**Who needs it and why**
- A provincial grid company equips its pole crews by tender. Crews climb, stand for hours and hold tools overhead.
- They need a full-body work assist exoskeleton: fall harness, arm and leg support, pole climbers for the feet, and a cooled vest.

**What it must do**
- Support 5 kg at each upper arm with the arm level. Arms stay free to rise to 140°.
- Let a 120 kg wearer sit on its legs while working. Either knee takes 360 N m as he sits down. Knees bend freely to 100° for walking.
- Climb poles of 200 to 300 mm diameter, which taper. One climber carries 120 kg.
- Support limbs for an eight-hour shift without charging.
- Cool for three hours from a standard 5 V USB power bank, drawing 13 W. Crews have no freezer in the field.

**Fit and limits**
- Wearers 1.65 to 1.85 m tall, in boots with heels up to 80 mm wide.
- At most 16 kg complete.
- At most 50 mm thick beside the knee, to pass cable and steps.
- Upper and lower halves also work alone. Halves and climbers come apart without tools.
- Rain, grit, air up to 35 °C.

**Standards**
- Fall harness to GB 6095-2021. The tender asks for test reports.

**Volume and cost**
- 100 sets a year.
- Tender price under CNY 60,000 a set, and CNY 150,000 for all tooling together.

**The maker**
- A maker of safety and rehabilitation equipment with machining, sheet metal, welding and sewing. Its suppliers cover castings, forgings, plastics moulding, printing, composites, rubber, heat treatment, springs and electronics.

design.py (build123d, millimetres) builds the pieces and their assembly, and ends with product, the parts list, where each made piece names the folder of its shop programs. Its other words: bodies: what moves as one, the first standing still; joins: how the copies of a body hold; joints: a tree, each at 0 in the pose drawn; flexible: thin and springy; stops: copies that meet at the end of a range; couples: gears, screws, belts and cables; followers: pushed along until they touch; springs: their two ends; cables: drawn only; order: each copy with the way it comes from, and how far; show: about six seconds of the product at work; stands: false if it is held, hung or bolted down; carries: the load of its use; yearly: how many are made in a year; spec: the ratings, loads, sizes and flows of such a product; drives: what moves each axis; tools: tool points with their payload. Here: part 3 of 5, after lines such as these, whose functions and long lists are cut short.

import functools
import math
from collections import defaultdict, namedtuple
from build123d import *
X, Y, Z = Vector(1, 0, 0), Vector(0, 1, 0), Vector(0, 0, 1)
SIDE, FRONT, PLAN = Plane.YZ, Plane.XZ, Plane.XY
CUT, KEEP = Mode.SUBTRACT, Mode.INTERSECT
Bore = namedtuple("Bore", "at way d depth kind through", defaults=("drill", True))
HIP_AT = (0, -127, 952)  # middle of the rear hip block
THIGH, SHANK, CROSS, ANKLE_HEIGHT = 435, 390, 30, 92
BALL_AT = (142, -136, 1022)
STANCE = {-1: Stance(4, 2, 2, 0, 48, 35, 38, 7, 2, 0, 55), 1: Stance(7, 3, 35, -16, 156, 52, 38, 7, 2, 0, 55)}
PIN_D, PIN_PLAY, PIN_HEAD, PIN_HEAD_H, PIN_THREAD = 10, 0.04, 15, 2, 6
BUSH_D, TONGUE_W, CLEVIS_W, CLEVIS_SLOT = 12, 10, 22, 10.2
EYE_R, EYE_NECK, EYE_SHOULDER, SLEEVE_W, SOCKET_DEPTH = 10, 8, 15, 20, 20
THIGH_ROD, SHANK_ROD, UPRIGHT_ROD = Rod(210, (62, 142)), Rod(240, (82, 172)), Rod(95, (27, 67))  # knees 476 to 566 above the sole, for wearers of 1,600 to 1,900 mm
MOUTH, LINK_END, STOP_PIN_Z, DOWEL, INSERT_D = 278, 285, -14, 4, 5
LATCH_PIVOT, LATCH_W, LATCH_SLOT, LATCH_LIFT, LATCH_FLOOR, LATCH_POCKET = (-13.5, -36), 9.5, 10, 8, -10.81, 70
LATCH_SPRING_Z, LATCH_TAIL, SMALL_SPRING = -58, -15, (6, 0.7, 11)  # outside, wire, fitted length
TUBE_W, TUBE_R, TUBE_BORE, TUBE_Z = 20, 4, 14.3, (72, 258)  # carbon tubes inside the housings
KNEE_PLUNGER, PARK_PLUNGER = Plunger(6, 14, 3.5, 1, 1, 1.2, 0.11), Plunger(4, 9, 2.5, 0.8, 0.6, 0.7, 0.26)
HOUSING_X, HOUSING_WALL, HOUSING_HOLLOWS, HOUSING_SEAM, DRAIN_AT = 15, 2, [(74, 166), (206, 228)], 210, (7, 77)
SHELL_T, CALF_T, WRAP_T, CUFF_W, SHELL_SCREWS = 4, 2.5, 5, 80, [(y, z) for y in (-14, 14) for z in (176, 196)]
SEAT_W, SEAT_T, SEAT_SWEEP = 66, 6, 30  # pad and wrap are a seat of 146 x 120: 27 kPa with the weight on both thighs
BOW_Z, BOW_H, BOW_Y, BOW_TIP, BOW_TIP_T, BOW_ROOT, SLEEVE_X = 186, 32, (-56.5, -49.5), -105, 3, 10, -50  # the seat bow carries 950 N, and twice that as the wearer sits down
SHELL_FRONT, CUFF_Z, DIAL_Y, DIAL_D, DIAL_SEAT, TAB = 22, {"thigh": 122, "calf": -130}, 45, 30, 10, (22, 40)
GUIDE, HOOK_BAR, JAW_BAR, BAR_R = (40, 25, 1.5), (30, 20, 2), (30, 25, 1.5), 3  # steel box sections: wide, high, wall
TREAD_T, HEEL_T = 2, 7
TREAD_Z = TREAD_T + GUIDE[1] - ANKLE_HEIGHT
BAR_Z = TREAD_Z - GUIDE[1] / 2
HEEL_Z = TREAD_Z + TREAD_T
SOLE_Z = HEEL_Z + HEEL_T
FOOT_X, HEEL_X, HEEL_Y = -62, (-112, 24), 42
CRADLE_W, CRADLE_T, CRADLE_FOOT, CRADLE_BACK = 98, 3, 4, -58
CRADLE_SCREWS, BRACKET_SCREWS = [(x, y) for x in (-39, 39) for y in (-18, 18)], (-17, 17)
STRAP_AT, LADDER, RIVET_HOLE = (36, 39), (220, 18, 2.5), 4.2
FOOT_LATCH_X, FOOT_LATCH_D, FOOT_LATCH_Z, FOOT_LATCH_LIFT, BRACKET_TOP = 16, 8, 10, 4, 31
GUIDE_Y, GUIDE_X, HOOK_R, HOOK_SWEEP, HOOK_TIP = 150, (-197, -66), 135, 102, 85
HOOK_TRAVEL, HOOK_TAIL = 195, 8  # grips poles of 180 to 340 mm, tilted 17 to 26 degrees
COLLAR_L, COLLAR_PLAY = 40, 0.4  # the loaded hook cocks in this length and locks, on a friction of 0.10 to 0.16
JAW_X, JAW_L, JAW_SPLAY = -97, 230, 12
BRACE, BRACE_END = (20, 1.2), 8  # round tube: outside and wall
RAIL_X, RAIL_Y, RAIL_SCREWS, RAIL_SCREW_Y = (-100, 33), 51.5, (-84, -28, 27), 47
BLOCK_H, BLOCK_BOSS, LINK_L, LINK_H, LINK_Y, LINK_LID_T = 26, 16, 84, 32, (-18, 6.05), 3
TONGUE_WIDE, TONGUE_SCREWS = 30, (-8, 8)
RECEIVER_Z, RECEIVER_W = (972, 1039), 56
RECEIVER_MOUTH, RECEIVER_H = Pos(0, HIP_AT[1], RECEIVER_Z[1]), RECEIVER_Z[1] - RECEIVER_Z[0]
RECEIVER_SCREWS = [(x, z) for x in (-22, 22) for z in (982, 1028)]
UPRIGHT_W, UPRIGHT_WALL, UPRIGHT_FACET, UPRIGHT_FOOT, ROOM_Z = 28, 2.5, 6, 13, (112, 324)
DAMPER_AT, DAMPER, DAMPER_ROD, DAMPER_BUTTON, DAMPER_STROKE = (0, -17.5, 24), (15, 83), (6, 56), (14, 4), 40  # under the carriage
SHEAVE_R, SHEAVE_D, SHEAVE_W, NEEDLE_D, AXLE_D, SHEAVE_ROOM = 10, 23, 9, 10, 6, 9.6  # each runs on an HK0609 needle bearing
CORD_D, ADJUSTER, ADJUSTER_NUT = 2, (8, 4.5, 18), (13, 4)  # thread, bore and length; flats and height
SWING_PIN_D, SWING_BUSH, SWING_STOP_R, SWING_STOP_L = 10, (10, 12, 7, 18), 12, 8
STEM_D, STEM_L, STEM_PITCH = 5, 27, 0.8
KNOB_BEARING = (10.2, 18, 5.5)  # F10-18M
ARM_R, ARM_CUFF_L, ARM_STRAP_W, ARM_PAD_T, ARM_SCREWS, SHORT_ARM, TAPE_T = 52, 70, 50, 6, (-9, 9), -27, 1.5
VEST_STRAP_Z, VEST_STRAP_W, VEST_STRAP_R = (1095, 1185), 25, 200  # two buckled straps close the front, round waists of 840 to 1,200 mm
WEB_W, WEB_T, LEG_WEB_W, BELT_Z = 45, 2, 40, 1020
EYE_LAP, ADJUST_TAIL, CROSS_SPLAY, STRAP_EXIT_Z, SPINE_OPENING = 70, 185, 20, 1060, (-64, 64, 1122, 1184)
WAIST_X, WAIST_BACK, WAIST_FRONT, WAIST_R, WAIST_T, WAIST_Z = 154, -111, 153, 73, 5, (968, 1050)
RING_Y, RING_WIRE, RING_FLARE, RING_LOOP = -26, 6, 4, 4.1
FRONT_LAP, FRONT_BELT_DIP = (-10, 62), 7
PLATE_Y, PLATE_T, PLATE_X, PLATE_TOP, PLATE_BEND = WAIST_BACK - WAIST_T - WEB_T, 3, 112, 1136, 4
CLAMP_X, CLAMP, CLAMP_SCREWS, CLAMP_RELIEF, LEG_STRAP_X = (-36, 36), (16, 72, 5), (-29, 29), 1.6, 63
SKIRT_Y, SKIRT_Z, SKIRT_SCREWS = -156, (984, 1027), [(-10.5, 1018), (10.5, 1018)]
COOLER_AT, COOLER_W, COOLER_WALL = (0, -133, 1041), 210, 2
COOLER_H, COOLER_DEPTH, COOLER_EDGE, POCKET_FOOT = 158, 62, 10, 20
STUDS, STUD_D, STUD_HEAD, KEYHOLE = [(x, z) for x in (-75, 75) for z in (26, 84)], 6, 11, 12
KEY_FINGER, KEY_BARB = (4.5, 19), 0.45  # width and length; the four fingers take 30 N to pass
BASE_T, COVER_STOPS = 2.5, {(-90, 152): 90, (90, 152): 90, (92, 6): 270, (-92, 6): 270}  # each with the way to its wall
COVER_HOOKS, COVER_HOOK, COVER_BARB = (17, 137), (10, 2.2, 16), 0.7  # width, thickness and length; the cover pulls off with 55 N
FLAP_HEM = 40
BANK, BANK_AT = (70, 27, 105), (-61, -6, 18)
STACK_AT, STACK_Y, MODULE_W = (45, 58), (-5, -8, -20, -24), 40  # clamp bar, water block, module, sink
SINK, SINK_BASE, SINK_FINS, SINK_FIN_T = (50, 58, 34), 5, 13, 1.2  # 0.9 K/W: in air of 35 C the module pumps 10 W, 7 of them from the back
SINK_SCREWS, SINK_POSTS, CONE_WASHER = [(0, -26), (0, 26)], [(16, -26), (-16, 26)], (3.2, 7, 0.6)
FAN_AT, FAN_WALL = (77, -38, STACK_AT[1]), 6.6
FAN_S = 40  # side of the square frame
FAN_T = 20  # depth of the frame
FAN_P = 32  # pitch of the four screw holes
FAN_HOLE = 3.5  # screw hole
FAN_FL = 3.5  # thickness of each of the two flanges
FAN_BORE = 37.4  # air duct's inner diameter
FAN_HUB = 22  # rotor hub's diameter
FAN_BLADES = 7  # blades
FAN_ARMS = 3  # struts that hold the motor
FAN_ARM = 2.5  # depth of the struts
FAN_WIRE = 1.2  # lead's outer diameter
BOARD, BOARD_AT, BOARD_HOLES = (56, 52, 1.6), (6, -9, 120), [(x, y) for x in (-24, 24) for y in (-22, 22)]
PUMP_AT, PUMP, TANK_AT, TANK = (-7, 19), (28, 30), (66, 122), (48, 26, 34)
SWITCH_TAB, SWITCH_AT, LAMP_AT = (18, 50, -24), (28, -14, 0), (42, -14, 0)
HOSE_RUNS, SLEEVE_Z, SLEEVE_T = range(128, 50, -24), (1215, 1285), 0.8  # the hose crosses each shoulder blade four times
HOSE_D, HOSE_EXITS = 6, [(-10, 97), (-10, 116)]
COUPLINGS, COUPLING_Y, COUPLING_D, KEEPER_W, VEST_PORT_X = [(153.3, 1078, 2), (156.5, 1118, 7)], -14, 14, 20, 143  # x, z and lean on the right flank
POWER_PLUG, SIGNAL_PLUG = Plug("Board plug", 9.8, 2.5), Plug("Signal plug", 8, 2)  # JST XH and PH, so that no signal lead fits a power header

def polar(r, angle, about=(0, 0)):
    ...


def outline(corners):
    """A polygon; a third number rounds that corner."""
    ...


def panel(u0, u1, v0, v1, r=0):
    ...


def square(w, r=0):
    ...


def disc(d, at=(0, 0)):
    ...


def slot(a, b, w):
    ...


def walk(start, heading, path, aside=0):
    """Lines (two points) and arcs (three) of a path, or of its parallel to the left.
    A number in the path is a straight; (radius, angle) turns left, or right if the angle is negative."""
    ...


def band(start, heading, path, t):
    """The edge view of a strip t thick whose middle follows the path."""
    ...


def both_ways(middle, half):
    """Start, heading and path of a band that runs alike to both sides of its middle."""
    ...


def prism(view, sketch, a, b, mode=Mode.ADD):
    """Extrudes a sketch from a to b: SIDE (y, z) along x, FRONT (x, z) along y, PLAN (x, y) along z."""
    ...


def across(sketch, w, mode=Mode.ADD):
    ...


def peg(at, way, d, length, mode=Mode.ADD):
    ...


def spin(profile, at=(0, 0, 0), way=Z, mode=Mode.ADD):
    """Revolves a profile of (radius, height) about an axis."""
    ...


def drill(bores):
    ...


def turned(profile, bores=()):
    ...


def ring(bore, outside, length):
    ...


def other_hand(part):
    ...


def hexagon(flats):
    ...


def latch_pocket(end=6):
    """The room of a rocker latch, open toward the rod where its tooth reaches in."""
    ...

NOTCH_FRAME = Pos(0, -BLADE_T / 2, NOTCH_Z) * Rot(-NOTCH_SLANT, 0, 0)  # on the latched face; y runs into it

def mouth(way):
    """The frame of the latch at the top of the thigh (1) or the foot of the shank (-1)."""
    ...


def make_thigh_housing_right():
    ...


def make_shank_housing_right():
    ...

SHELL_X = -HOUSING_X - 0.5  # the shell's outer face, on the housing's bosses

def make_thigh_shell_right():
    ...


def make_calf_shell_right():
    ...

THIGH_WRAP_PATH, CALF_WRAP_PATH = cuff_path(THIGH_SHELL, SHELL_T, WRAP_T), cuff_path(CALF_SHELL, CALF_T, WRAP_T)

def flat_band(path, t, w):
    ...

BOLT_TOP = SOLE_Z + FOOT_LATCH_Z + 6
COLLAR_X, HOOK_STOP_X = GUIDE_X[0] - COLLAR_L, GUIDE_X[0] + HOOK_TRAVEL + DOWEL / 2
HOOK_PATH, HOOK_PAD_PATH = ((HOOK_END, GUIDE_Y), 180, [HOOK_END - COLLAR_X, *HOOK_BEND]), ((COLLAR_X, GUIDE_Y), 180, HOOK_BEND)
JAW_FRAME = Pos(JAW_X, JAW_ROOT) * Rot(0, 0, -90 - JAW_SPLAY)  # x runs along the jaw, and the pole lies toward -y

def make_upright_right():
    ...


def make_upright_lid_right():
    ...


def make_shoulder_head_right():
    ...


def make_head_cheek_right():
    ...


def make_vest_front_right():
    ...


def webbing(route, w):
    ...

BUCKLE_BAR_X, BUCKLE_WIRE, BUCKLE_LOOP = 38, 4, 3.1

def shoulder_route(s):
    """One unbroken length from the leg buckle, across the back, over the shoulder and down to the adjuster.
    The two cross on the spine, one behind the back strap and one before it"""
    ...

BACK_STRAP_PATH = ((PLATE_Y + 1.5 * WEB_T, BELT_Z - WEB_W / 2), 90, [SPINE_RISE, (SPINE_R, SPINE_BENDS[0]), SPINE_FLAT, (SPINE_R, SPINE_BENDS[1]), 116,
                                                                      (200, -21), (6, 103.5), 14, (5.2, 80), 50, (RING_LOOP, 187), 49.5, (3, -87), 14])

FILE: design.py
WAIST_FLAT, BELT_R = WAIST_X - WAIST_R, WAIST_R + WAIST_T + WEB_T / 2
WAIST_SIDE = WAIST_FRONT - WAIST_BACK - 2 * WAIST_R
WAIST_PAD_PATH = both_ways((0, WAIST_BACK - WAIST_T / 2), [WAIST_FLAT, (WAIST_R + WAIST_T / 2, 90), WAIST_SIDE, (WAIST_R + WAIST_T / 2, 18)])
WAIST_WINDOW, WAIST_DIP = (2, 58, 976, 996), [(-20, WAIST_Z[1]), (70, 1028)]
WAIST_NOTCH, FLANK_X, FLANK_LAP = (CLAMP_X[1] + CLAMP[0] / 2 + 1, BELT_Z - CLAMP[1] / 2 - 1), WAIST_FLAT + BELT_R, 45
REAR_BELT_PATH = both_ways((0, PLATE_Y + WEB_T / 2), [WAIST_FLAT + WEB_T, (BELT_R, 90), RING_Y - WAIST_BACK - WAIST_R, (RING_LOOP, -195), 33, (BELT_R + 2.3, -36)])
FLANK_STRAP_PATH = (polar(BELT_R, -FLANK_LAP, (WAIST_FLAT, WAIST_BACK + WAIST_R)), 90 - FLANK_LAP, [(BELT_R, FLANK_LAP), 18, (12, -23.5), (12, 23.5), FRONT_LAP[1] - FRONT_LAP[0]])
FRONT_BELT_PATH = ((FLANK_X, FRONT_LAP[0]), 90, [WAIST_FRONT - WAIST_R - FRONT_LAP[0], (BELT_R, 90), WAIST_FLAT - BUCKLE_BAR_X, (BUCKLE_LOOP, -185), 50, (BELT_R + 2.3, -70)])
FRONT_BELT_FRAME = Pos(0, 15, BELT_Z) * Rot(-FRONT_BELT_DIP, 0, 0) * Pos(0, -15, 0)
CHEST_Z, CHEST_Y, CHEST_R, CHEST_SWEEP = 1265, 106, 280, 18
CHEST_STRAP_PATH = (polar(CHEST_R, 90 - CHEST_SWEEP, (BUCKLE_BAR_X + 2, CHEST_Y - CHEST_R)), 180 - CHEST_SWEEP, [(CHEST_R, CHEST_SWEEP), 2, (BUCKLE_LOOP, -189), 60])
VEST_STRAP_PATH = (polar(VEST_STRAP_R, 70, polar(VEST_STRAP_R, 266, polar(2, -4, (BUCKLE_BAR_X, 0)))), 160,
                   [(VEST_STRAP_R, 16), 2, (BUCKLE_LOOP, -180), 2, (VEST_STRAP_R + 2 * BUCKLE_LOOP, -29), (2.5, 180), (VEST_STRAP_R + 2 * BUCKLE_LOOP + 5, 26)])
LOWER_T, LOWER_Z, LOWER_DIAL_X = 3, (966, 998), 24
LOWER_TAB = [(-60, LOWER_Z[0]), (-60, 932, 14), (60, 932, 14), (60, LOWER_Z[0])]
LOWER_R = WAIST_R - LOWER_T / 2 - 0.3
LOWER_BELT_PATH = both_ways((0, WAIST_BACK + WAIST_R - LOWER_R), [WAIST_FLAT, (LOWER_R, 90), 80, (LOWER_R, 90), 72])
LOWER_SCREWS = [(x, HIP_AT[2] - 6) for x in (-30, 30)]


def make_shoulder_strap_left():
    return webbing(shoulder_route(-1), LEG_WEB_W)


def make_shoulder_strap_right():
    return webbing(shoulder_route(1), LEG_WEB_W)


def make_back_strap():
    """Carries the fall ring, out through the patch. It is stitched to both shoulder straps over 110 mm at their crossing,
    so that a fall passes down these to the thighs; its lower end only keeps the waist belt from sagging."""
    return flat_band(BACK_STRAP_PATH, WEB_T, WEB_W)


def make_vest_strap():
    """Drawn at its tightest, with its spare length folded back"""
    return flat_band(VEST_STRAP_PATH, TAPE_T, VEST_STRAP_W)


def make_waist_pad():
    with BuildPart() as pad:
        prism(PLAN, band(*WAIST_PAD_PATH, WAIST_T), *WAIST_Z)
        across(panel(*WAIST_WINDOW, 4), 4 * WAIST_X, CUT)
        across(outline([*WAIST_DIP, (WAIST_FRONT, WAIST_DIP[1][1]), (WAIST_FRONT, WAIST_Z[1])]), 4 * WAIST_X, CUT)
        prism(FRONT, panel(-WAIST_NOTCH[0], WAIST_NOTCH[0], WAIST_NOTCH[1], WAIST_Z[1] + 10, 4), 2 * WAIST_BACK, 0, CUT)  # room for the back strap and the belt's clamps
    return pad.part


def make_rear_belt():
    return flat_band(REAR_BELT_PATH, WEB_T, WEB_W)


def make_flank_strap():
    """Lapped and stitched to the rear and the front belt behind the side ring, it closes the belt in webbing."""
    return flat_band(FLANK_STRAP_PATH, WEB_T, WEB_W)


def make_front_belt():
    return flat_band(FRONT_BELT_PATH, WEB_T, LEG_WEB_W)


def make_chest_strap():
    """Keeps the shoulder straps together"""
    return flat_band(CHEST_STRAP_PATH, WEB_T, LEG_WEB_W)


def make_lower_belt():
    """Holds the leg frame when it is worn alone."""
    with BuildPart() as belt:
        prism(PLAN, band(*LOWER_BELT_PATH, LOWER_T), *LOWER_Z)
        prism(FRONT, outline(LOWER_TAB), WAIST_BACK + 0.3, WAIST_BACK + 0.3 + LOWER_T)
        for x, z in LOWER_SCREWS:
            peg((x, 0, z), -Y, 5, 150, CUT)
        peg((LOWER_DIAL_X, 0, sum(LOWER_Z) / 2), Y, 3.4, 150, CUT)
    return belt.part


# ======== Lumbar plate and waist coupling
PLATE_REAR, PLATE_FLAT = PLATE_Y - PLATE_T, PLATE_X - PLATE_T - PLATE_BEND
PLATE_HALF = [(30, RECEIVER_Z[0], 4), (45, 984, 6), (45, STRAP_EXIT_Z - 2, 3), (92, STRAP_EXIT_Z - 2, 6), (92, 1008, 3), (PLATE_FLAT, 1008), (PLATE_FLAT, 1090), (PLATE_FLAT - 4, 1090, 1.5),
              (86, PLATE_TOP, 8), (66, PLATE_TOP, 6), (62, 1104, 10)]
PLATE_WINDOWS = [(-36, 36, 1068, 1092), *((s * 50, s * 88, 1078, 1098) for s in (-1, 1))]
EAR = [(PLATE_REAR - PLATE_BEND, 1008), (BALL_AT[1] - 12, 1008, 8), (BALL_AT[1] - 12, 1036, 8), (BALL_AT[1] - 3, 1050, 8), (BALL_AT[1] - 3, 1090, 4), (PLATE_REAR - PLATE_BEND, 1090)]
PLATE_STUDS = [(x, z + COOLER_AT[2]) for x, z in STUDS]

PLATE_BORES = [*(Bore((x, PLATE_Y, z), -Y, 4.5, PLATE_T, "sink") for x, z in RECEIVER_SCREWS + PLATE_STUDS),
               *(Bore((x, PLATE_Y, BELT_Z + z), -Y, 4.5, PLATE_T) for x in CLAMP_X for z in CLAMP_SCREWS),
               *(Bore((s * PLATE_X, *BALL_AT[1:]), -s * X, 8.4, PLATE_T) for s in (-1, 1))]


def make_lumbar_plate():
    with BuildPart() as plate:
        prism(FRONT, outline(PLATE_HALF + [(-x, *rest) for x, *rest in PLATE_HALF[::-1]]), PLATE_REAR, PLATE_Y)
        for window in PLATE_WINDOWS:
            prism(FRONT, panel(*window, 9), PLATE_REAR, PLATE_Y, CUT)
        for s in (-1, 1):
            prism(PLAN, band((s * PLATE_FLAT, PLATE_Y - PLATE_T / 2), 90 - 90 * s, [(PLATE_BEND + PLATE_T / 2, -90 * s)], PLATE_T), EAR[0][1], EAR[-1][1])
            prism(SIDE, outline(EAR), s * (PLATE_X - PLATE_T), s * PLATE_X)
        drill(PLATE_BORES)
    return plate.part


def make_belt_clamp():
    """Squeezes the whole width of the belt onto the lumbar plate, without a hole in the webbing; z = 0 lies on the plate"""
    w, h, t = CLAMP
    with BuildPart() as clamp:
        prism(PLAN, panel(-w / 2, w / 2, -h / 2, h / 2, 5), 0, t)
        prism(PLAN, panel(-w, w, -WEB_W / 2 - 0.3, WEB_W / 2 + 0.3), 0, CLAMP_RELIEF, CUT)
        drill([Bore((0, y, 0), Z, 4, t, "tap") for y in CLAMP_SCREWS])
    return clamp.part


RECEIVER_FRONT, RECEIVER_REAR = PLATE_REAR - HIP_AT[1], HIP_AT[1] + LINK_Y[0]
RECEIVER_BORES = [*(Bore((x, RECEIVER_FRONT, z - RECEIVER_Z[1]), -Y, 4, 10, "tap") for x, z in RECEIVER_SCREWS), Bore((16, *LATCH_PIVOT), -X, DOWEL, 32),
                  *(Bore((x, LINK_Y[0], z - RECEIVER_Z[1]), Y, 3, 12, "tap") for x, z in SKIRT_SCREWS)]


def make_coupling_receiver():
    with BuildPart() as receiver:
        half = [(x, RECEIVER_FRONT - back) for x, back in ((RECEIVER_W / 2, 0), (RECEIVER_W / 2, 10), (18, 10), (18, 15), (16, 15))] + [(16, LINK_Y[0])]
        prism(PLAN, outline(half + [(-x, y) for x, y in half[::-1]]), -RECEIVER_H, 0)
        prism(PLAN, panel(-TONGUE_WIDE / 2 - 0.1, TONGUE_WIDE / 2 + 0.1, -LINK_Y[1], RECEIVER_FRONT), -RECEIVER_H, 0, CUT)
        for s in (-1, 1):  # the flanges are cut away between their screws
            prism(FRONT, panel(s * 18, s * RECEIVER_W, -50, -18, 5.2), LINK_Y[0], RECEIVER_FRONT, CUT)
        add(latch_pocket(), mode=CUT)
        drill(RECEIVER_BORES)
    return receiver.part


def make_lumbar_cover():
    low, top = SKIRT_Z
    with BuildPart() as cover:
        prism(PLAN, band(*both_ways((0, SKIRT_Y), [92, (24, 42)]), 2), low, top)
        prism(FRONT, outline([(-110, top), (-110, low + 22, 10), (-84, low, 14), (-14, low, 4), (-10, low + 12, 4), (10, low + 12, 4), (14, low, 4), (84, low, 14), (110, low + 22, 10), (110, top)]), -200, 0, KEEP)
        for x, z in SKIRT_SCREWS:
            peg((x, RECEIVER_REAR, z), -Y, 9.4, RECEIVER_REAR - SKIRT_Y)
            peg((x, RECEIVER_REAR, z), -Y, 3.4, 20, CUT)
            peg((x, RECEIVER_REAR - 5, z), -Y, 6.2, 20, CUT)
    return cover.part


STUD_FACE = PLATE_REAR - COOLER_AT[1]
STUD_NECK = STUD_FACE + BASE_T + 0.2
COOLER_STUD = [(0, 0), (STUD_HEAD / 2 - 0.4, 0), (STUD_HEAD / 2, 0.4), (STUD_HEAD / 2, STUD_FACE), (STUD_D / 2, STUD_FACE), (STUD_D / 2, STUD_NECK), (STUD_HEAD / 2, STUD_NECK),
               (STUD_HEAD / 2, STUD_NECK + 1), (STUD_HEAD / 2 - 1, STUD_NECK + 2), (0, STUD_NECK + 2)]
STUD_BORES = [Bore((0, 0, 0), Z, 4, 8.5, "tap", False)]


def make_cooler_stud():
    return turned(COOLER_STUD, STUD_BORES)


# ======== Cooler
FAN_SCREWS = [(FAN_AT[1] + i * FAN_P / 2, FAN_AT[2] + j * FAN_P / 2) for i in (-1, 1) for j in (-1, 1)]
BOARD_FRAME = Pos(BOARD_AT) * Rot(90, 0, 0)


def cooler_form(inset):
    """The pack and the pocket that stands proud of it, or so much inside them."""
    r, top, rear, half = COOLER_EDGE - inset, COOLER_H - inset, inset - COOLER_DEPTH, COOLER_W / 2 - inset
    pack = [(inset, inset), (rear + 8, inset, r + 3), (rear + 8, 60, r + 1), (inset, 60)]
    pocket = [(inset, POCKET_FOOT + inset), (rear, POCKET_FOOT + inset, r + 0.5), (rear, 122 - inset / 2, 36 - inset), (inset / 3 - 20, top, r + 4), (inset, top)]
    with BuildPart(mode=Mode.PRIVATE) as form:
        for corners in (pack, pocket):
            with BuildPart() as pillow:
                across(outline(corners), 2 * half)
                fillet([e for e in pillow.edges() if abs(e.center().X) > half - 0.01 and e.center().Y < inset - 0.01], r)
    return form.part


BASE_X = COOLER_W / 2 - COOLER_WALL - 0.3


def hook_barb(s, play=0):
    """The ridge on one of the cover's hooks, in plan."""
    y, h = -BASE_T - COVER_HOOK[2], COVER_BARB + 0.3 + play
    return outline([(s * BASE_X, y + h), (s * (BASE_X + h), y), (s * BASE_X, y - 2.5 * h)])


def make_cooler_cover():
    """It pulls off rearward, with the cooler in place, to change the power bank and fill the tank."""
    with BuildPart() as cover:
        add(cooler_form(0))
        with BuildPart(mode=CUT):
            add(cooler_form(COOLER_WALL))
            for at, way in COVER_STOPS.items():
                prism(FRONT, slot(at, polar(20, way, at), 3), -10, -BASE_T, CUT)
            for z in (40, 100):  # ribs keep the power bank in its tray
                prism(PLAN, panel(BANK_AT[0] - 12, BANK_AT[0] + 12, -70, BANK_AT[1] - BANK[1] - 0.2), z, z + 2, CUT)
        prism(FRONT, band(*both_ways((0, FLAP_HEM), [80, (12, 90), 10]), 2), -COOLER_DEPTH - 1, 0.7 - COOLER_DEPTH, CUT)  # the flap's hem, with its round corners
        for k in range(7):  # air comes in from below and leaves at the right
            prism(SIDE, slot((FAN_AT[1] - 12, FAN_AT[2] - 18 + 6 * k), (FAN_AT[1] + 20, FAN_AT[2] - 18 + 6 * k), 4), FAN_AT[0] + FAN_T + 4, COOLER_W, CUT)
        for x in range(-86, 11, 6):
            prism(PLAN, slot((x, -38), (x, -10), 4), -1, 4, CUT)
        for y, z in HOSE_EXITS:
            prism(SIDE, slot((y, z), (HOSE_D, z), HOSE_D + 1.5), BASE_X, COOLER_W, CUT)
        left, right, rear = SWITCH_TAB
        prism(PLAN, panel(left - 0.3, right + 0.3, rear - 0.3, 1), -1, 4, CUT)
        for s in (-1, 1):
            for z in COVER_HOOKS:
                prism(PLAN, hook_barb(s, 0.2), z - COVER_HOOK[0] / 2 - 0.5, z + COVER_HOOK[0] / 2 + 0.5, CUT)
    return cover.part


def keyhole():
    """The stud lies at the origin; a finger beside the slot clicks in under it."""
    (w, length), r, slit, nose = KEY_FINGER, STUD_D / 2 + 0.1, 1.2, (STUD_D / 2 - KEY_BARB + 2, -2.2)
    with BuildSketch(mode=Mode.PRIVATE) as sketch:
        add(disc(STUD_HEAD + 0.8, (0, -KEYHOLE)))
        add(slot((0, 0), (0, -KEYHOLE), 2 * r))
        add(panel(r - slit, r + w + slit, -8, nose[1] + length, 0.5))
        add(panel(r, r + w, -5, 2 * length), mode=CUT)
        add(disc(4, nose), mode=CUT)
    return sketch.sketch


def make_cooler_base():
    (x, z), (bank_x, bank_y, bank_z), (hook_w, hook_t, hook_l) = STACK_AT, BANK_AT, COVER_HOOK
    with BuildPart() as base:
        prism(FRONT, panel(-BASE_X, BASE_X, COOLER_WALL + 0.3, COOLER_H - COOLER_WALL - 0.3, COOLER_EDGE - COOLER_WALL), -BASE_T, 0)
        for (u, v), w, h, rim in (((bank_x, bank_z + BANK[2] / 2), BANK[0], BANK[2], -12), (TANK_AT, TANK[0], TANK[2], -7)):
            prism(FRONT, Pos(u, v) * (panel(-w / 2 - 2, w / 2 + 2, -h / 2 - 2, h / 2 + 2, 2) - panel(-w / 2 - 0.2, w / 2 + 0.2, -h / 2, h / 2 + 0.4)), rim, -BASE_T)
        prism(FRONT, panel(bank_x - 1, bank_x + 17, bank_z + 4, bank_z + BANK[2] - 4, 4), -BASE_T, 0, CUT)
        for u in (bank_x - 27, bank_x + 20):  # runners lift the bank over the studs' heads
            prism(FRONT, panel(u - 1, u + 1, bank_z - 1, bank_z + BANK[2] + 1), bank_y, -BASE_T)
        prism(FRONT, Pos(TANK_AT[0] - TANK[0] / 2 - 5, TANK_AT[1]) * panel(0, 1.6, -19, 28), -20, -BASE_T)  # keeps spilt water off the board
        left, right, rear = SWITCH_TAB
        prism(SIDE, outline([(0, 0), (rear, 0), (rear, COOLER_WALL), (-6, COOLER_WALL), (0, 8)]), left, right)
        peg(SWITCH_AT, Z, 7.2, COOLER_WALL, CUT)
        peg(LAMP_AT, Z, 3.1, COOLER_WALL, CUT)
        for s in (-1, 1):
            for v in COVER_HOOKS:
                prism(PLAN, panel(s * (BASE_X - hook_t), s * BASE_X, -BASE_T - hook_l - 2.5, -BASE_T) + hook_barb(s), v - hook_w / 2, v + hook_w / 2)
        peg((PUMP_AT[0], 0, PUMP_AT[1]), -Y, PUMP[0] + 4, 10)
        peg((PUMP_AT[0], -BASE_T, PUMP_AT[1]), -Y, PUMP[0] + 0.2, 16, CUT)
        for s in (-1, 1):  # two ribs set the water block square
            prism(FRONT, Pos(x + s * (MODULE_W / 2 + 1.2), z) * panel(-1, 1, -16, 16), STACK_Y[1] - 3, -BASE_T)
        for u, v in SINK_POSTS:
            peg((x + u, 0, z + v), -Y, 8, -STACK_Y[3])
            peg((x + u, 0, z + v), -Y, 3.4, -STACK_Y[3], CUT)
        for u, v in BOARD_HOLES:
            peg((BOARD_AT[0] + u, 0, BOARD_AT[2] + v), -Y, 7, -BOARD_AT[1])
            peg((BOARD_AT[0] + u, 0, BOARD_AT[2] + v), -Y, 2.3, -BOARD_AT[1], CUT)
        prism(SIDE, panel(FAN_AT[1] - FAN_S / 2 - 1, -1, FAN_AT[2] - SINK[1] / 2, FAN_AT[2] + SINK[1] / 2), FAN_AT[0] - FAN_WALL, FAN_AT[0])  # the fan's wall
        prism(SIDE, panel(FAN_AT[1] + FAN_S / 2 + 1, -BASE_T, 0, COOLER_H), FAN_AT[0] - FAN_WALL + 3, FAN_AT[0], CUT)
        peg(FAN_AT, -X, FAN_S - 3, FAN_WALL, CUT)
        for at in FAN_SCREWS:
            peg((FAN_AT[0], *at), -X, 2.3, FAN_WALL, CUT)
        for at in STUDS:
            prism(FRONT, Pos(at) * panel(-6.5, 9.5, -KEYHOLE - 6.5, KEY_FINGER[1] - 2), -5.4, -BASE_T, CUT)  # frees the stud's head and the finger
            prism(FRONT, Pos(at) * keyhole(), -BASE_T, 0, CUT)
    return base.part


SINK_BORES = [Bore((*at, 0), Z, 3, SINK_BASE, "tap") for at in SINK_SCREWS + SINK_POSTS]


def make_heat_sink():
    w, h, tall = SINK
    with BuildPart() as sink:
        prism(PLAN, panel(-w / 2, w / 2, -h / 2, h / 2), 0, SINK_BASE)
        with GridLocations(0, (h - SINK_FIN_T) / (SINK_FINS - 1), 1, SINK_FINS):
            Box(w, SINK_FIN_T, tall, align=(Align.CENTER, Align.CENTER, Align.MIN))
        drill(SINK_BORES)
    return sink.part


def make_module_clamp():
    """Draws water block, module and sink together with 600 N, with thermal paste on both faces."""
    with BuildPart() as bar:
        with BuildSketch():
            RectangleRounded(20, SINK[1] + 6, 4)
            with Locations(*SINK_SCREWS):
                Circle(1.7, mode=CUT)
        extrude(amount=STACK_Y[0] - STACK_Y[1])
    return bar.part


KEEPER_PATH = both_ways((0, COUPLING_D + WEB_T / 2 - 0.3), [0.1, (COUPLING_D / 2 + 0.6, -90), 3.1, (3, 90), 8])


def make_hose_keeper():
    """A tight loop that holds a coupling's socket on the vest, where the right hand reaches it."""
    return flat_band(KEEPER_PATH, WEB_T, KEEPER_W)


SLEEVE_PATH = both_ways((0, HOSE_D + SLEEVE_T / 2), [0.1, ((HOSE_D + SLEEVE_T) / 2, -90), 1.2, (1.4, 90), 5])


def make_hose_sleeve():
    """A channel of mesh tape, sewn along both edges: it keeps the hose on the vest, whose straps draw it onto the back."""
    return flat_band(SLEEVE_PATH, SLEEVE_T, SLEEVE_Z[1] - SLEEVE_Z[0])


def make_cooler_board():
    with BuildPart() as board:
        with BuildSketch():
            Rectangle(*BOARD[:2])
            with Locations(*BOARD_HOLES):
                Circle(1.6, mode=CUT)
        extrude(amount=BOARD[2])
    return board.part


# ======== Bought parts
def screw(d, length, head, key, floor):
    """A socket screw from the profile of its head."""
    with BuildPart() as piece:
        spin([(0, -length), (0.38 * d, -length), (d / 2, 0.12 * d - length), *head, (0, head[-1][1])])
        prism(PLAN, hexagon(key), floor, 2 * d, CUT)
    return piece.part


def button_screw(d, length):
    r, k = {3: 2.85, 4: 3.8, 8: 7}[d], 0.55 * d
    return screw(d, length, [(d / 2, 0), (r, 0), (r, 0.15 * k), (0.8 * r, 0.62 * k, 0.7 * d), (0.41 * r + 0.1, k)], 0.625 * d, 0.35 * k)


def sunk_screw(d, length):
    return screw(d, length, [(d / 2, -0.62 * d), (1.12 * d, 0)], 0.625 * d, -0.44 * d)


def make_pin_screw():
    return screw(PIN_THREAD, 10, [(3, 0), (6.8, 0), (6.8, 1.2), (5, 1.2), (4, 2.7, 3), (2.5, 3.3)], 4, 1)


def tapping_screw(length):
    with BuildPart() as piece:
        spin([(0, -length), (0.3, -length), (1.45, 2.32 - length), (1.45, 0), (2.75, 0), (2.75, 1.4), (1.8, 2.4), (0, 2.4)])
        for w, h in ((1.4, 0.3), (0.3, 1.4)):
            prism(PLAN, panel(-w, w, -h, h), 1.1, 3, CUT)
    return piece.part


def dowel(d, length):
    return turned([(0, 0), (0.4 * d, 0), (d / 2, 0.1 * d), (d / 2, length - 0.1 * d), (0.4 * d, length), (0, length)])


def spring_pin(d, length):
    """ISO 8752, as driven in."""
    r, wall, taper = d / 2, 0.2 * d, 0.19 * d
    with BuildPart() as pin:
        spin([(r - wall, 0), (r - wall / 2, 0), (r, taper), (r, length - taper), (r - wall / 2, length), (r - wall, length)])
        prism(PLAN, panel(-0.06 * d, 0.06 * d, -d, 0), 0, length, CUT)
    return pin.part


def make_stop_screw():
    return screw(DOWEL, 10, [(DOWEL / 2, 0)], 2, -3.9)


def make_swing_bush():
    bore, outside, length, flange = SWING_BUSH
    return turned([(bore / 2, 1 - length), (outside / 2, 1 - length), (outside / 2, 0), (flange / 2, 0), (flange / 2, 1), (bore / 2, 1)])


def e_clip(bore, outside, t):
    with BuildPart() as clip:
        add(ring(bore, outside, t))
        prism(PLAN, outline([(0, -0.4 * bore), (outside, -0.5 * bore), (outside, 0.5 * bore), (0, 0.4 * bore)]), 0, t, CUT)
    return clip.part


def hex_nut(d, flats, h):
    with BuildPart() as nut:
        prism(PLAN, hexagon(flats), 0, h)
        spin([(d / 2, 0), (0.49 * flats, 0), (0.6 * flats, 0.06 * flats), (0.6 * flats, h - 0.06 * flats), (0.49 * flats, h), (d / 2, h)], mode=KEEP)
    return nut.part


def make_lock_nut():
    with BuildPart() as nut:
        add(hex_nut(4, 7, 3.2))
        spin([(2, 3.2), (3.3, 3.2), (3.3, 4.5), (2.8, 5), (2, 5)])
    return nut.part


def make_ball_socket():
    """DIN 71802 CS13, with its safety clip; its shank points to -x."""
    with BuildPart() as socket:
        spin([(0, -9), (9, -9), (10, -8), (10, -6), (9.4, -5.5), (10, -5), (10, 1), (9.4, 1.5), (10, 2), (10.8, 2.3), (10.8, 3.2), (10, 3.5), (10, 4), (9, 5), (0, 5)])
        spin([(0, 0), (4, 0), (4, 12), (6.5, 16), (6.5, BALL_AT[0] - PLATE_X), (0, BALL_AT[0] - PLATE_X)], way=-X)
        Sphere(6.55, mode=CUT)
        spin([(0, 2.5), (5.7, 2.5), (6.6, 5), (0, 5)], mode=CUT)
        peg((PLATE_X - BALL_AT[0], 0, 0), X, 8, 14, CUT)
    return socket.part


def make_ball_stud():
    with BuildPart() as stud:
        Sphere(6.5)
        peg((0, 0, 0), Z, 7, UPRIGHT_FOOT)
        prism(PLAN, hexagon(11), UPRIGHT_FOOT - 3, UPRIGHT_FOOT)
        peg((0, 0, UPRIGHT_FOOT), Z, 8, 16.5)
    return stud.part


def plunger_body(size):
    r = size.ball / 2
    lip = 0.12 * r
    with BuildPart() as body:
        peg((0, 0, 0), -Z, size.d, size.length)
        chamfer(body.edges().filter_by(GeomType.CIRCLE), 0.08 * size.d)
        peg((0, 0, 0), -Z, 2 * math.sqrt(r * r - (r - size.stroke - lip) ** 2) + 0.04, lip, CUT)  # rolled in, keeps the ball
        peg((0, 0, -lip), -Z, size.ball + 0.1, 0.6 * size.length, CUT)  # room for the spring
        prism(PLAN, panel(-size.d, size.d, -size.slot / 2, size.slot / 2), -size.length, size.slot_depth - size.length, CUT)
    return body.part


def plunger_ball(size):
    with BuildPart() as ball:
        with Locations((0, 0, size.stroke - size.ball / 2)):
            Sphere(size.ball / 2)
    return ball.part


def make_damper_body():
    return turned([(0, 0), (DAMPER[0] / 2, 0), (DAMPER[0] / 2, DAMPER[1], 1), (0, DAMPER[1])], [Bore((0, 0, DAMPER[1]), -Z, DAMPER_ROD[0] + 0.1, DAMPER_ROD[1] + 1, "flat", False)])


def make_damper_rod():
    """z = 0 is the face of its button."""
    (d, length), (button, h) = DAMPER_ROD, DAMPER_BUTTON
    return turned([(0, -h - length), (d / 2, -h - length), (d / 2, -h), (button / 2, -h), (button / 2, 0), (0, 0)])


def make_carbon_tube():
    with BuildPart() as tube:
        prism(PLAN, square(TUBE_W, TUBE_R), *TUBE_Z)
        prism(PLAN, square(TUBE_BORE, 1), *TUBE_Z, CUT)
    return tube.part


def make_lacing_dial():
    with BuildPart() as dial:
        spin([(0, 0), (DIAL_D / 2 - 2, 0), (DIAL_D / 2 - 2, 6), (DIAL_D / 2, 6), (DIAL_D / 2, 17, 2), (0, 18)])
        for angle in range(0, 360, 30):
            prism(PLAN, disc(4, polar(DIAL_D / 2 + 1.2, angle + 15)), 5, 19, CUT)
        peg((0, 0, 0), Z, 3, 6, CUT)
    return dial.part


def wire_ring(corners, wire):
    with BuildPart() as closed:
        path = outline(corners).wire()
        sweep(Plane(path @ 0, z_dir=path % 0) * disc(wire), path)
    return closed.part


def make_d_ring():
    """Its bar lies along x, snug on the webbing, and its bow runs to +y."""
    half = (WEB_W + RING_WIRE) / 2 - 0.3
    return wire_ring([(-half, 0, 3.2), (half, 0, 3.2), (half + 9, 50, 24), (0, 66, 34), (-half - 9, 50, 24)], RING_WIRE)


def make_strap_buckle():
    half = (LEG_WEB_W + BUCKLE_WIRE) / 2 - 0.3
    return wire_ring([(-half, 0, 2.2), (half, 0, 2.2), (half, 22, 4), (-half, 22, 4)], BUCKLE_WIRE)


def make_strap_adjuster():
    """The strap locks itself round the middle bar; the frame passes through the leg strap's buckle."""
    half = (LEG_WEB_W + BUCKLE_WIRE) / 2 - 0.3
    with BuildPart() as adjuster:
        prism(PLAN, panel(-half - 2, half + 2, -17, 17, 5) - panel(2 - half, half - 2, -13, 13, 1), -BUCKLE_WIRE / 2 - 0.1, BUCKLE_WIRE / 2 + 0.1)
        across(disc(BUCKLE_WIRE), 2 * half)
    return adjuster.part


def clip_buckle(w):
    """For webbing w wide, which is drawn tight round a bar at each end."""
    half, edge = w / 2, w / 2 + 4
    with BuildPart() as buckle:
        prism(FRONT, panel(-42, 42, -edge, edge, 6), -4, 6)
        prism(FRONT, panel(-0.5, 0.5, -30, 30), 4.5, 6, CUT)
        for s in (-1, 1):
            prism(FRONT, panel(s * (BUCKLE_BAR_X - 5), s * 50, -half, half), -4, 6, CUT)
            peg((s * BUCKLE_BAR_X, 0, -half), Z, BUCKLE_WIRE, w)
            prism(FRONT, slot((-14, s * edge), (-4, s * edge), 8), -2, 4)
    return buckle.part


def make_ladder_strap():
    length, w, t = LADDER
    with BuildPart() as strap:
        prism(PLAN, slot((0, 0), (length, 0), w), 0, t)
        with Locations((length * 0.65, 0, t)), GridLocations(5, 0, 30, 1):
            Box(2.5, w - 6, 2, mode=CUT)
        peg((0, 0, 0), Z, RIVET_HOLE, t, CUT)
    return strap.part


def make_ratchet_buckle():
    with BuildPart() as buckle:
        prism(PLAN, slot((0, 0), (48, 0), LADDER[1]), 0, LADDER[2])
        prism(FRONT, outline([(14, 0), (62, 0), (62, 12, 4), (44, 17, 8), (14, 10, 4)]), -14, 14)
        prism(SIDE, panel(-9.5, 9.5, LADDER[2], LADDER[2] + 3.2), 10, 70, CUT)
        prism(PLAN, panel(32, 36, -10, 10), 8, 20, CUT)
        peg((0, 0, 0), Z, RIVET_HOLE, LADDER[2], CUT)
    return buckle.part


def slab(w, h, t, r=0):
    with BuildPart() as piece:
        prism(PLAN, panel(-w / 2, w / 2, -h / 2, h / 2, r), 0, t)
    return piece.part


BARB_D, BARB_L, PUMP_BARBS, TANK_OUTLET = 5, 9, [(-6, 25), (6, 11.5)], (-18, -12)


def barb(at, way):
    peg(at, way, BARB_D, BARB_L)
    peg(Vector(at) - way * 3, way, 3, BARB_L + 3, CUT)


def make_water_block():
    with BuildPart() as block:
        prism(PLAN, square(MODULE_W, 1), 0, STACK_Y[1] - STACK_Y[2])
        prism(PLAN, square(MODULE_W - 5, 2), 3, 10, CUT)
        for y in (-10, 10):
            barb((-MODULE_W / 2, y, 6), -X)
    return block.part


def make_pump():
    with BuildPart() as pump:
        peg((0, 0, 0), Z, *PUMP)
        peg((0, 0, 9), Z, PUMP[0] - 6, PUMP[1] - 11, CUT)
        for x, z in PUMP_BARBS:
            barb((x, PUMP[0] / 2 - 4, z), Y)
    return pump.part


def make_tank():
    w, t, h = TANK
    with BuildPart() as tank:
        prism(PLAN, panel(-w / 2, w / 2, -h / 2, h / 2, 4), 0, t)
        prism(PLAN, panel(1 - w / 2, w / 2 - 1, 1 - h / 2, h / 2 - 1, 3), 1, t - 1, CUT)
        peg((0, h / 2, t / 2 + 2), Y, 16, 7)  # filler cap
        barb((*TANK_OUTLET, t), Z)
        barb((w / 2, HOSE_EXITS[1][1] - TANK_AT[1], -BASE_T - HOSE_EXITS[1][0]), X)
    return tank.part


COUPLING_ENDS = (-12 - BARB_L, 30 + BARB_L)


def make_hose_socket():
    r, end = COUPLING_D / 2, COUPLING_ENDS[0]
    return turned([(1.5, end), (BARB_D / 2, end), (BARB_D / 2, end + BARB_L), (r, end + BARB_L), (r, 13), (r - 1, 14), (r, 15), (r, 22), (4, 22), (4, 8), (1.5, 8)])


def make_hose_plug():
    end = COUPLING_ENDS[1]
    return turned([(1.5, 8), (4, 8), (4, 22), (5.5, 22), (5.5, end - BARB_L), (BARB_D / 2, end - BARB_L), (BARB_D / 2, end), (1.5, end)])


def make_power_bank():
    w, t, h = BANK
    with BuildPart() as bank:
        prism(PLAN, panel(-w / 2, w / 2, 0, t, 6), 0, h)
        prism(PLAN, panel(10.8, 19.2, 8.7, 11.3, 1.2), h - 7, h, CUT)  # USB-C socket
    return bank.part


def make_usb_plug():
    with BuildPart() as plug:
        prism(PLAN, panel(-4.2, 4.2, -1.3, 1.3, 1.2), -6.5, 0)
        prism(FRONT, panel(-6, 14, 0, 11, 2), -3.2, 3.2)
    return plug.part


def make_fan_frame():
    with BuildPart() as frame:
        with BuildSketch(Plane.XY, Plane.XY.offset(FAN_T - FAN_FL)):
            RectangleRounded(FAN_S, FAN_S, (FAN_S - FAN_P) * 0.42)
        extrude(amount=FAN_FL)
        with Locations((0, 0, FAN_T / 2)):
            Cylinder(FAN_S / 2 - 0.2, FAN_T)
            Cylinder(FAN_BORE / 2, FAN_T, mode=Mode.SUBTRACT)
        with Locations((0, 0, FAN_ARM / 2)):
            Cylinder(FAN_HUB / 2, FAN_ARM)  # motor's base, with the circuit board inside
        reach = (FAN_BORE + 1 - FAN_HUB) / 2 + 1
        for k in range(FAN_ARMS):
            with Locations(Location((0, 0, 0), (0, 0, 360 / FAN_ARMS * k - 90)) * Location((FAN_HUB / 2 - 1 + reach / 2, 0, FAN_ARM / 2))):
                Box(reach, 2 * FAN_WIRE + 1.4, FAN_ARM)
        with Locations(*[(x, y, FAN_T / 2) for x in (-FAN_P / 2, FAN_P / 2) for y in (-FAN_P / 2, FAN_P / 2)]):
            Cylinder(FAN_HOLE / 2, FAN_T, mode=Mode.SUBTRACT)
        with Locations((0, -FAN_HUB / 2 + 1 - FAN_S / 2, FAN_WIRE / 2)):
            Box(2 * FAN_WIRE + 0.1, FAN_S, FAN_WIRE + 0.1, mode=Mode.SUBTRACT)  # the leads' channel, out through the flange
    return frame.part


def make_fan_rotor():
    low, high = FAN_ARM + 0.4, FAN_T - 0.5
    tall, tip = high - low - 0.8, FAN_BORE / 2 - 0.012 * FAN_S - 0.1
    with BuildPart() as blade:
        for r, lean in ((FAN_HUB / 2 - 0.6, 48), (tip + 2, 28)):
            c, s = math.cos(math.radians(lean)), math.sin(math.radians(lean))
            half = tall / s / 2 * 0.94
            with BuildSketch(Plane((r, 0, (low + high) / 2), (0, c, s), (1, 0, 0))):
                with BuildLine():
                    ThreePointArc((-half, 0), (0, half * 0.14 + 0.5 + FAN_S / 150), (half, 0))
                    ThreePointArc((half, 0), (0, half * 0.14), (-half, 0))
                make_face()
        loft()
        with Locations((0, 0, (low + high) / 2)):
            Cylinder(tip, high - low, mode=Mode.INTERSECT)
    with BuildPart() as rotor:
        with Locations((0, 0, (low + high) / 2)):
            Cylinder(FAN_HUB / 2, high - low)
        fillet(rotor.edges().group_by(Axis.Z)[-1], FAN_HUB * 0.04)
        for k in range(FAN_BLADES):
            add(blade.part.rotate(Axis.Z, 360 / FAN_BLADES * k))
    return rotor.part


def make_fan_leads():
    start, end = -FAN_HUB / 2 + 0.9, -FAN_S / 2 - 12  # the first 12 mm of about 300
    with BuildPart() as leads:
        with Locations(*[Location((x, (start + end) / 2, FAN_WIRE / 2), (90, 0, 0)) for x in (-FAN_WIRE / 2, FAN_WIRE / 2)]):
            Cylinder(FAN_WIRE / 2 - 0.02, start - end)
    return leads.part


def make_push_switch():
    with BuildPart() as switch:
        spin([(0, -14), (4.75, -14), (4.75, -COOLER_WALL), (3.5, -COOLER_WALL), (3.5, 3), (2, 3), (2, 8), (0, 8)])
        for s in (-1, 1):
            prism(PLAN, panel(s * 1, s * 3, -0.3, 0.3), -19.1, -14)
    return switch.part


def make_lamp():
    with BuildPart() as lamp:
        spin([(0, 0), (1.9, 0), (1.9, 1), (1.5, 1), (1.5, 5.16, 1.4), (0, 5.16)])
        for s in (-1, 1):
            prism(PLAN, panel(s * 1, s * 1.5, -0.25, 0.25), -4, 0)
    return lamp.part


def make_board_plug():
    with BuildPart() as plug:
        prism(PLAN, panel(-3.7, 3.7, -3.4, 2.35), 0, 7)
        prism(PLAN, panel(-2.85, 2.85, -2.4, 1.6), 7, POWER_PLUG.height)
        prism(PLAN, panel(-0.7, 0.7, 1.6, 2.35), 3, 7, CUT)  # keyway
    return plug.part


def make_signal_plug():
    with BuildPart() as plug:
        prism(PLAN, panel(-2.95, 2.95, -2.8, 1.7), 0, 6)
        prism(PLAN, panel(-2.4, 2.4, -2.2, 1.1), 6, SIGNAL_PLUG.height)
        prism(PLAN, panel(-0.5, 0.5, 1.1, 1.7), 2, 6, CUT)  # keyway
    return plug.part


def make_insert():
    return turned([(2, -6), (INSERT_D / 2, -6), (INSERT_D / 2, 0), (2, 0)])


def make_cord_adjuster():
    """A hollow screw; z = 0 is its foot."""
    d, bore, length = ADJUSTER
    with BuildPart() as adjuster:
        peg((0, 0, 0), Z, d, length)
        prism(PLAN, hexagon(10), length, length + 4)
        peg((0, 0, 0), Z, bore, length + 4, CUT)
    return adjuster.part


def make_knob_bearing():
    (r, rim, h), race = (KNOB_BEARING[0] / 2, KNOB_BEARING[1] / 2, KNOB_BEARING[2]), 1.6
    return turned([(r, 0), (rim, 0), (rim, race), (rim - 0.8, race), (rim - 0.8, h - race), (rim, h - race), (rim, h), (r, h)])


def make_yoke_stem():
    return turned([(0, -STEM_L), (STEM_D / 2, -STEM_L), (STEM_D / 2, 0), (0, 0)])


# ======== Left-hand pieces
def make_vest_front_left():
    return other_hand(make_vest_front_right())


def make_shoulder_head_left():
    return other_hand(make_shoulder_head_right())


def make_head_cheek_left():
    return other_hand(make_head_cheek_right())


def make_thigh_housing_left():
    return other_hand(make_thigh_housing_right())


def make_shank_housing_left():
    return other_hand(make_shank_housing_right())


def make_thigh_shell_left():
    return other_hand(make_thigh_shell_right())


def make_calf_shell_left():
    return other_hand(make_calf_shell_right())


def make_upright_left():
    return other_hand(make_upright_right())


def make_upright_lid_left():
    return other_hand(make_upright_lid_right())


# ======== Assembly: where each copy sits, what it moves with, and how it goes in
# Every machine screw, stop screw and ball stud is set with medium thread locker.
places, bodies = defaultdict(list), defaultdict(list, torso=[])
order, joins, joints, stops, springs, followers, couples, cables, tools = ([] for _ in range(9))
HAND = {-1: "left", 1: "right"}


def seat(frame, at, way=Z):
    return frame * Plane(at, z_dir=way).location


def point(frame, at=(0, 0, 0)):
    return [round(v, 4) for v in (frame * Pos(at)).position]


def heading(frame, way):
    return [round(v, 6) for v in (frame * Pos(way)).position - frame.position]


class Group:
    """A subassembly. A copy comes in along one of its own axes."""

    def __init__(self, name, body):
        self.name, self.body, self.steps = name, body, []

    def copy(self, piece, place, body=None):
        places[piece].append(place)
        name = f"{piece}-{len(places[piece])}"
        bodies[body or self.body].append(name)
        return name

    def put(self, piece, place, way=Z, travel=35, body=None, how=None, **joined):
        name = self.copy(piece, place, body)
        self.steps.append({"put": [name], **(how or ({"from": heading(place, way), "travel": travel} if self.steps else {}))})
        joins.extend([name, other, kind] for kind, others in joined.items() for other in ([others] if isinstance(others, str) else others))
        return name

    def unit(self, parts, way=Z, travel=35, how=None):
        names = [self.copy(*part) for part in parts]
        self.steps.append({"put": names, **(how or {"from": heading(parts[0][1], way), "travel": travel})})
        return names

    def take(self, group, frame, way, travel, how=None):
        order.append({"group": group.name, "steps": group.steps})
        self.steps.append({"put": ["@" + group.name], **(how or {"from": heading(frame, way), "travel": travel})})


def joint(name, kind, on, moves, frame, axis, span=None, ends=(), at=(0, 0, 0), **more):
    """ends: the pair of copies that meets at each end of the span; one pair serves for both."""
    joints.append({"name": name, "type": kind, "on": on, "moves": moves, "at": point(frame, at), "axis": heading(frame, axis), **({"range": span} if span else {}), **more})
    for value, pair in zip(span or (), [*ends, *ends]):
        if pair:
            stops.append({"joint": name, "at": value, "between": list(pair)})


def left_of(span, now):
    return [round(v - now, 2) for v in span]


def cable(d, finish, *runs):
    """Each run is a body, its frame and points, with or without a direction."""
    stations = [(body, frame, *(p if len(p) == 2 else (p, None))) for body, frame, points in runs for p in points]
    spots = [Vector(point(frame, p)) for _, frame, p, _ in stations]
    ways = [heading(frame, Vector(way).normalized()) if way is not None else list((spots[min(k + 1, len(spots) - 1)] - spots[max(k - 1, 0)]).normalized()) for k, (_, frame, _, way) in enumerate(stations)]
    cables.append({"d": d, "finish": finish, "through": [[station[0], list(spot), way] for station, spot, way in zip(stations, spots, ways)]})


def small_spring(group, place, way, first, second, travel=25, piece="Latch spring"):
    name = group.put(piece, place, way, travel)
    springs.append({"copy": name, "from": [first, point(place)], "to": [second, point(place, (0, 0, SMALL_SPRING[2]))]})


def fit_latch(group, holder, frame, name, locks, pin=30, floor=None):
    small_spring(group, seat(frame, (0, LATCH_FLOOR, LATCH_SPRING_Z), -Y), Z, group.body, name)
    latch = group.put("Rocker latch", frame, body=name, how={"path": [heading(frame * NOTCH_FRAME, -3 * Y), heading(frame, -30 * Y)]})
    group.put(f"Roll pin 4x{pin}", seat(frame, (-pin / 2, *LATCH_PIVOT), X), press=holder)
    joint(name, "hinge", group.body, name, frame, X, [0, LATCH_LIFT], [None, (latch, floor or holder)], (0, *LATCH_PIVOT))
    followers.append({"joint": name, "between": [latch, locks], "toward": -1})
    return latch


def fit_sheave(group, place, way, name, how=None):
    wheel = Group(name, name)
    sheave = wheel.put("Sheave", place)
    wheel.put("Needle bearing", place * Pos(0, 0, -SHEAVE_W / 2), press=sheave)
    group.take(wheel, place, way, 35, how)
    joint(name, "hinge", group.body, name, place, Z)


def fit_detent(group, place, name, bolt, piece="Plunger", size=PARK_PLUNGER):
    """A ball plunger, whose ball lies in a groove of the bolt."""
    _, ball = group.unit([(f"{piece} body", place), (f"{piece} ball", place * Pos(0, 0, -size.sunk), name)], -Z, 25)
    joint(name, "slide", group.body, name, place, -Z, left_of((0, size.stroke), size.sunk))
    followers.append({"joint": name, "between": [ball, bolt], "toward": -1})
    return ball


def hang(group, piece, place, name):
    """Harness metal that swings and twists in a sewn eye of webbing."""
    group.put(piece, place, body=name)
    joint(name, "ball", group.body, name, place, X, slack=True)


def fit_pin(group, frame, way, body, piece="Hinge pin", grip=CLEVIS_W):
    group.put(piece, seat(frame, way * grip / 2, way), travel=grip + 4, body=body)
    group.put("Pin screw", seat(frame, -way * (grip / 2 + 0.1), -way), travel=13, body=body)


def build_rod(name, piece, frame, bar, rod_frame):
    group = Group(name, name)
    end = group.put(piece, frame)
    group.put("Hinge bush", seat(frame, -X * TONGUE_W / 2, X), press=end)
    rod = group.put(bar, rod_frame, -Z, glue=end)
    group.put("Roll pin 4x20", seat(rod_frame, (-SLEEVE_W / 2, 0, -SOCKET_DEPTH / 2), X), press=end)
    return group, end, rod

def fit_limb(group, s, frame, way, socket, rod_group, rod, out):
    """Tube, housing, rod, latch, shell and wrap of a thigh (way 1) or shank (-1)."""
    link, cuff = ("Thigh", "Thigh") if way > 0 else ("Shank", "Calf")
    name, z, inside = group.body, CUFF_Z[cuff.lower()], SHELL_X - (SHELL_T if way > 0 else CALF_T)
    tube = group.put("Carbon tube", frame * Rot(0, 90 - 90 * way, 0), glue=socket)
    sleeve = Group(f"{name} housing", name)
    skin = sleeve.put(f"{link} housing {HAND[s]}", frame, glue=tube)
    if way > 0:
        sleeve.put("Seat bow", frame * Pos(0, 0, BOW_Z) * Rot(0, 90 - 90 * s, 0), -X, glue=tube)
    group.take(sleeve, frame, way * Z, 240)
    ferrule = group.put("Tube ferrule", frame * Rot(0, 90 - 90 * way, 0), Z, 60, glue=tube)
    group.take(rod_group, frame, way * Z, 140)
    stop = group.put("Stop screw", seat(frame, (s * HOUSING_X, 0, way * (MOUTH + STOP_PIN_Z)), s * X))
    latch = fit_latch(group, ferrule, frame * mouth(way), f"{name} latch", rod, 24, skin)
    joint(f"{name} length", "slide", *((rod_group.body, name) if way > 0 else (name, rod_group.body)), frame, -Z, left_of((THIGH_ROD if way > 0 else SHANK_ROD).out, out), [(rod, stop)], (0, 0, way * MOUTH),
          after=CLEAR[s], holds_by=[latch, rod], lifted=True)
    cup = group.put(f"{cuff} shell {HAND[s]}", frame, -s * X, 95)
    for y, high in SHELL_SCREWS:
        group.put("Button screw M3x12" if way > 0 else "Tapping screw 13", seat(frame, (s * inside, y, way * high), -s * X), travel=18)
    group.put("Lacing dial", seat(frame, (s * (inside + DIAL_SEAT), DIAL_Y, z + 12), s * X))
    group.put("Sunk screw M3x14", seat(frame, (s * (inside + 0.1), DIAL_Y, z + 12), -s * X), travel=18)
    level, path = frame * Pos(0, 0, z) * Rot(0, 90 - 90 * s, 0), THIGH_WRAP_PATH if way > 0 else CALF_WRAP_PATH
    if way > 0:
        group.put("Seat pad", level * Pos(0, 0, s * (CUFF_W + SEAT_W + 1) / 2), Y - X / 2, 60, glue=cup)
    wrap = group.put(f"{cuff} wrap", level, how={"in_place": "wound"}, sew=cup)  # by tapes through the slots
    group.put("Wrap tab", level * Pos(walk(*path, WRAP_T / 2 - 0.3)[3][1]) * Rot(0, 0, 100) * Pos(-TAB[0] / 3, 0), Y, 15, sew=wrap)
    x, y = walk(*path, WRAP_T / 2 + 0.6)[-1][-1]
    for rise in (-1, 1):
        cable(1, "black plastic", (name, frame, [(s * (inside + DIAL_SEAT + 2), DIAL_Y + 12, z + 12 + 5 * rise), (s * (SHELL_X + 3), DIAL_Y + 23, z + 8 + 16 * rise), (s * x, y, z + 26 * rise)]))


def build_climber(s, foot, frame):
    side, flip = HAND[s], Rot(0, 90 - 90 * s, 0)
    bar, group = foot * Pos(0, 0, BAR_Z) * flip, Group(f"{side} climber", f"{side} climber")
    guide = group.put("Hook guide", bar * Pos(0, GUIDE_Y, 0))
    collar = group.put("Guide collar", bar * Pos(0, GUIDE_Y, 0), -X, weld=guide)  # TIG throughout, with preheat; the frame is then hardened as one
    jaw = group.put("Climber jaw", bar * JAW_FRAME, X, weld=guide)
    brace = group.put("Heel brace", foot * Pos(0, 0, TREAD_Z - BRACE[0] / 2) * flip, X, weld=jaw)
    group.put("Jaw gusset", foot * Pos(0, 0, TREAD_T / 2 - ANKLE_HEIGHT) * flip, -s * Z, weld=[guide, jaw])
    tread = group.put("Tread plate", foot * Pos(0, 0, TREAD_Z + TREAD_T / 2) * flip, s * Z, weld=[guide, jaw, brace])
    group.put("Jaw pad", bar * JAW_FRAME, -Y, 20, overmould=jaw)
    group.put("Jaw plug", bar * JAW_FRAME * SIDE.offset(JAW_L).location, press=jaw)
    group.put("Brace plug", seat(foot, (s * BRACE_END, 0, TREAD_Z - BRACE[0] / 2), s * X), press=brace)
    for piece, edge in (("Narrow rail", -1), ("Wide rail", 1)):
        rail = group.put(piece, frame)
        for x in RAIL_SCREWS:
            group.put("Button screw M4x8", seat(frame, (x, edge * RAIL_SCREW_Y, TREAD_Z), -Z), travel=15)
    arm, drawn = Group(f"{side} hook", f"{side} hook"), bar * Pos(-STANCE[s].hook, 0, 0)
    hook = arm.put("Climber hook", drawn)
    sleeve = arm.put("Hook pad", drawn, how={"in_place": "poured"}, overmould=hook)
    arm.put("Hook shoe", drawn * Pos(*walk(*HOOK_PATH)[-1][-1], 0) * Rot(0, 0, 180 + HOOK_SWEEP), X, glue=hook)
    group.take(arm, bar, -X, 260)
    keeper = group.put("Roll pin 4x32", seat(drawn, (HOOK_STOP_X, GUIDE_Y - HOOK_BAR[0] / 2, 0), Y), body=arm.body, press=hook,
                       how={"from": heading(bar, Y), "travel": 40, "aside": {name: heading(bar, -X * STANCE[s].hook) for name in bodies[group.body]}})  # driven with the frame slid home on the hook
    joint(arm.body, "slide", group.body, arm.body, bar, -X, left_of((0, HOOK_TRAVEL), STANCE[s].hook), [(sleeve, collar), (keeper, collar)], (COLLAR_X + COLLAR_L / 2, GUIDE_Y, 0),
          after=CLEAR[s], holds_by=[collar, hook], lifted=True)
    return group, tread, rail


def build_foot(s, foot):
    side, frame = HAND[s], foot * Rot(0, 0, 90 - 90 * s)
    group, key = Group(f"{side} foot", f"{side} foot"), f"{side} climber key"
    bracket = group.put("Ankle bracket", frame)
    group.put("Hinge bush", seat(frame, X * TONGUE_W / 2, -X), press=bracket)
    small_spring(group, frame * Pos(FOOT_LATCH_X, 0, BOLT_TOP), -Z, key, group.body, 35)
    bolt = group.put("Latch bolt", frame * Pos(FOOT_LATCH_X, 0, 0), -Z, body=key)
    grip_seat = frame * Plane((HEEL_X[1], 0, SOLE_Z + FOOT_LATCH_Z), x_dir=Y, z_dir=X).location
    grip = group.put("Climber key", grip_seat, body=key)
    group.put("Button screw M3x16", grip_seat * Pos(0, 0, 5), body=key)
    joint(key, "slide", group.body, key, frame, Z, [0, FOOT_LATCH_LIFT], [(grip, bracket)], (FOOT_LATCH_X, 0, SOLE_Z))
    heel = group.put("Heel plate", frame, -Z)
    for y in BRACKET_SCREWS:
        group.put("Sunk screw M5x16", seat(frame, (2, y, HEEL_Z), -Z))
    climber, tread, rail = build_climber(s, foot, frame)
    joint(f"{side} climber", "slide", group.body, climber.body, frame, X, [0, 140], [(heel, rail), None], (FOOT_X, 0, HEEL_Z),
          after={key: FOOT_LATCH_LIFT, **CLEAR[s]}, comes_out=True, holds_by=[bolt, tread], lifted=True)
    return group, bracket, climber, [bolt, grip, bodies[key][-1]]


def fit_binding(s, foot, leg):
    sole, binding = foot * Pos(s * FOOT_X, 0, SOLE_Z), Group(f"{HAND[s]} binding", f"{HAND[s]} foot")
    binding.put("Heel cradle", sole)
    for piece, out in (("Ladder strap", -s), ("Ratchet buckle", s)):
        place = sole * Plane((out * CRADLE_W / 2, *STRAP_AT), x_dir=(0, *polar(1, STANCE[s].strap)), z_dir=out * X).location
        binding.put(piece, place)  # turned to suit the boot, then clamped
        binding.put("Button screw M4x12", seat(place, -Z * CRADLE_T, -Z))
        binding.put("Washer M4", place * Pos(0, 0, LADDER[2]))
        binding.put("Lock nut M4", place * Pos(0, 0, LADDER[2] + 0.8))
    leg.take(binding, sole, Z - 3 * s * X, 30)
    for at in CRADLE_SCREWS:
        leg.put("Sunk screw M4x10", sole * Pos(*at, CRADLE_FOOT), body=binding.body)
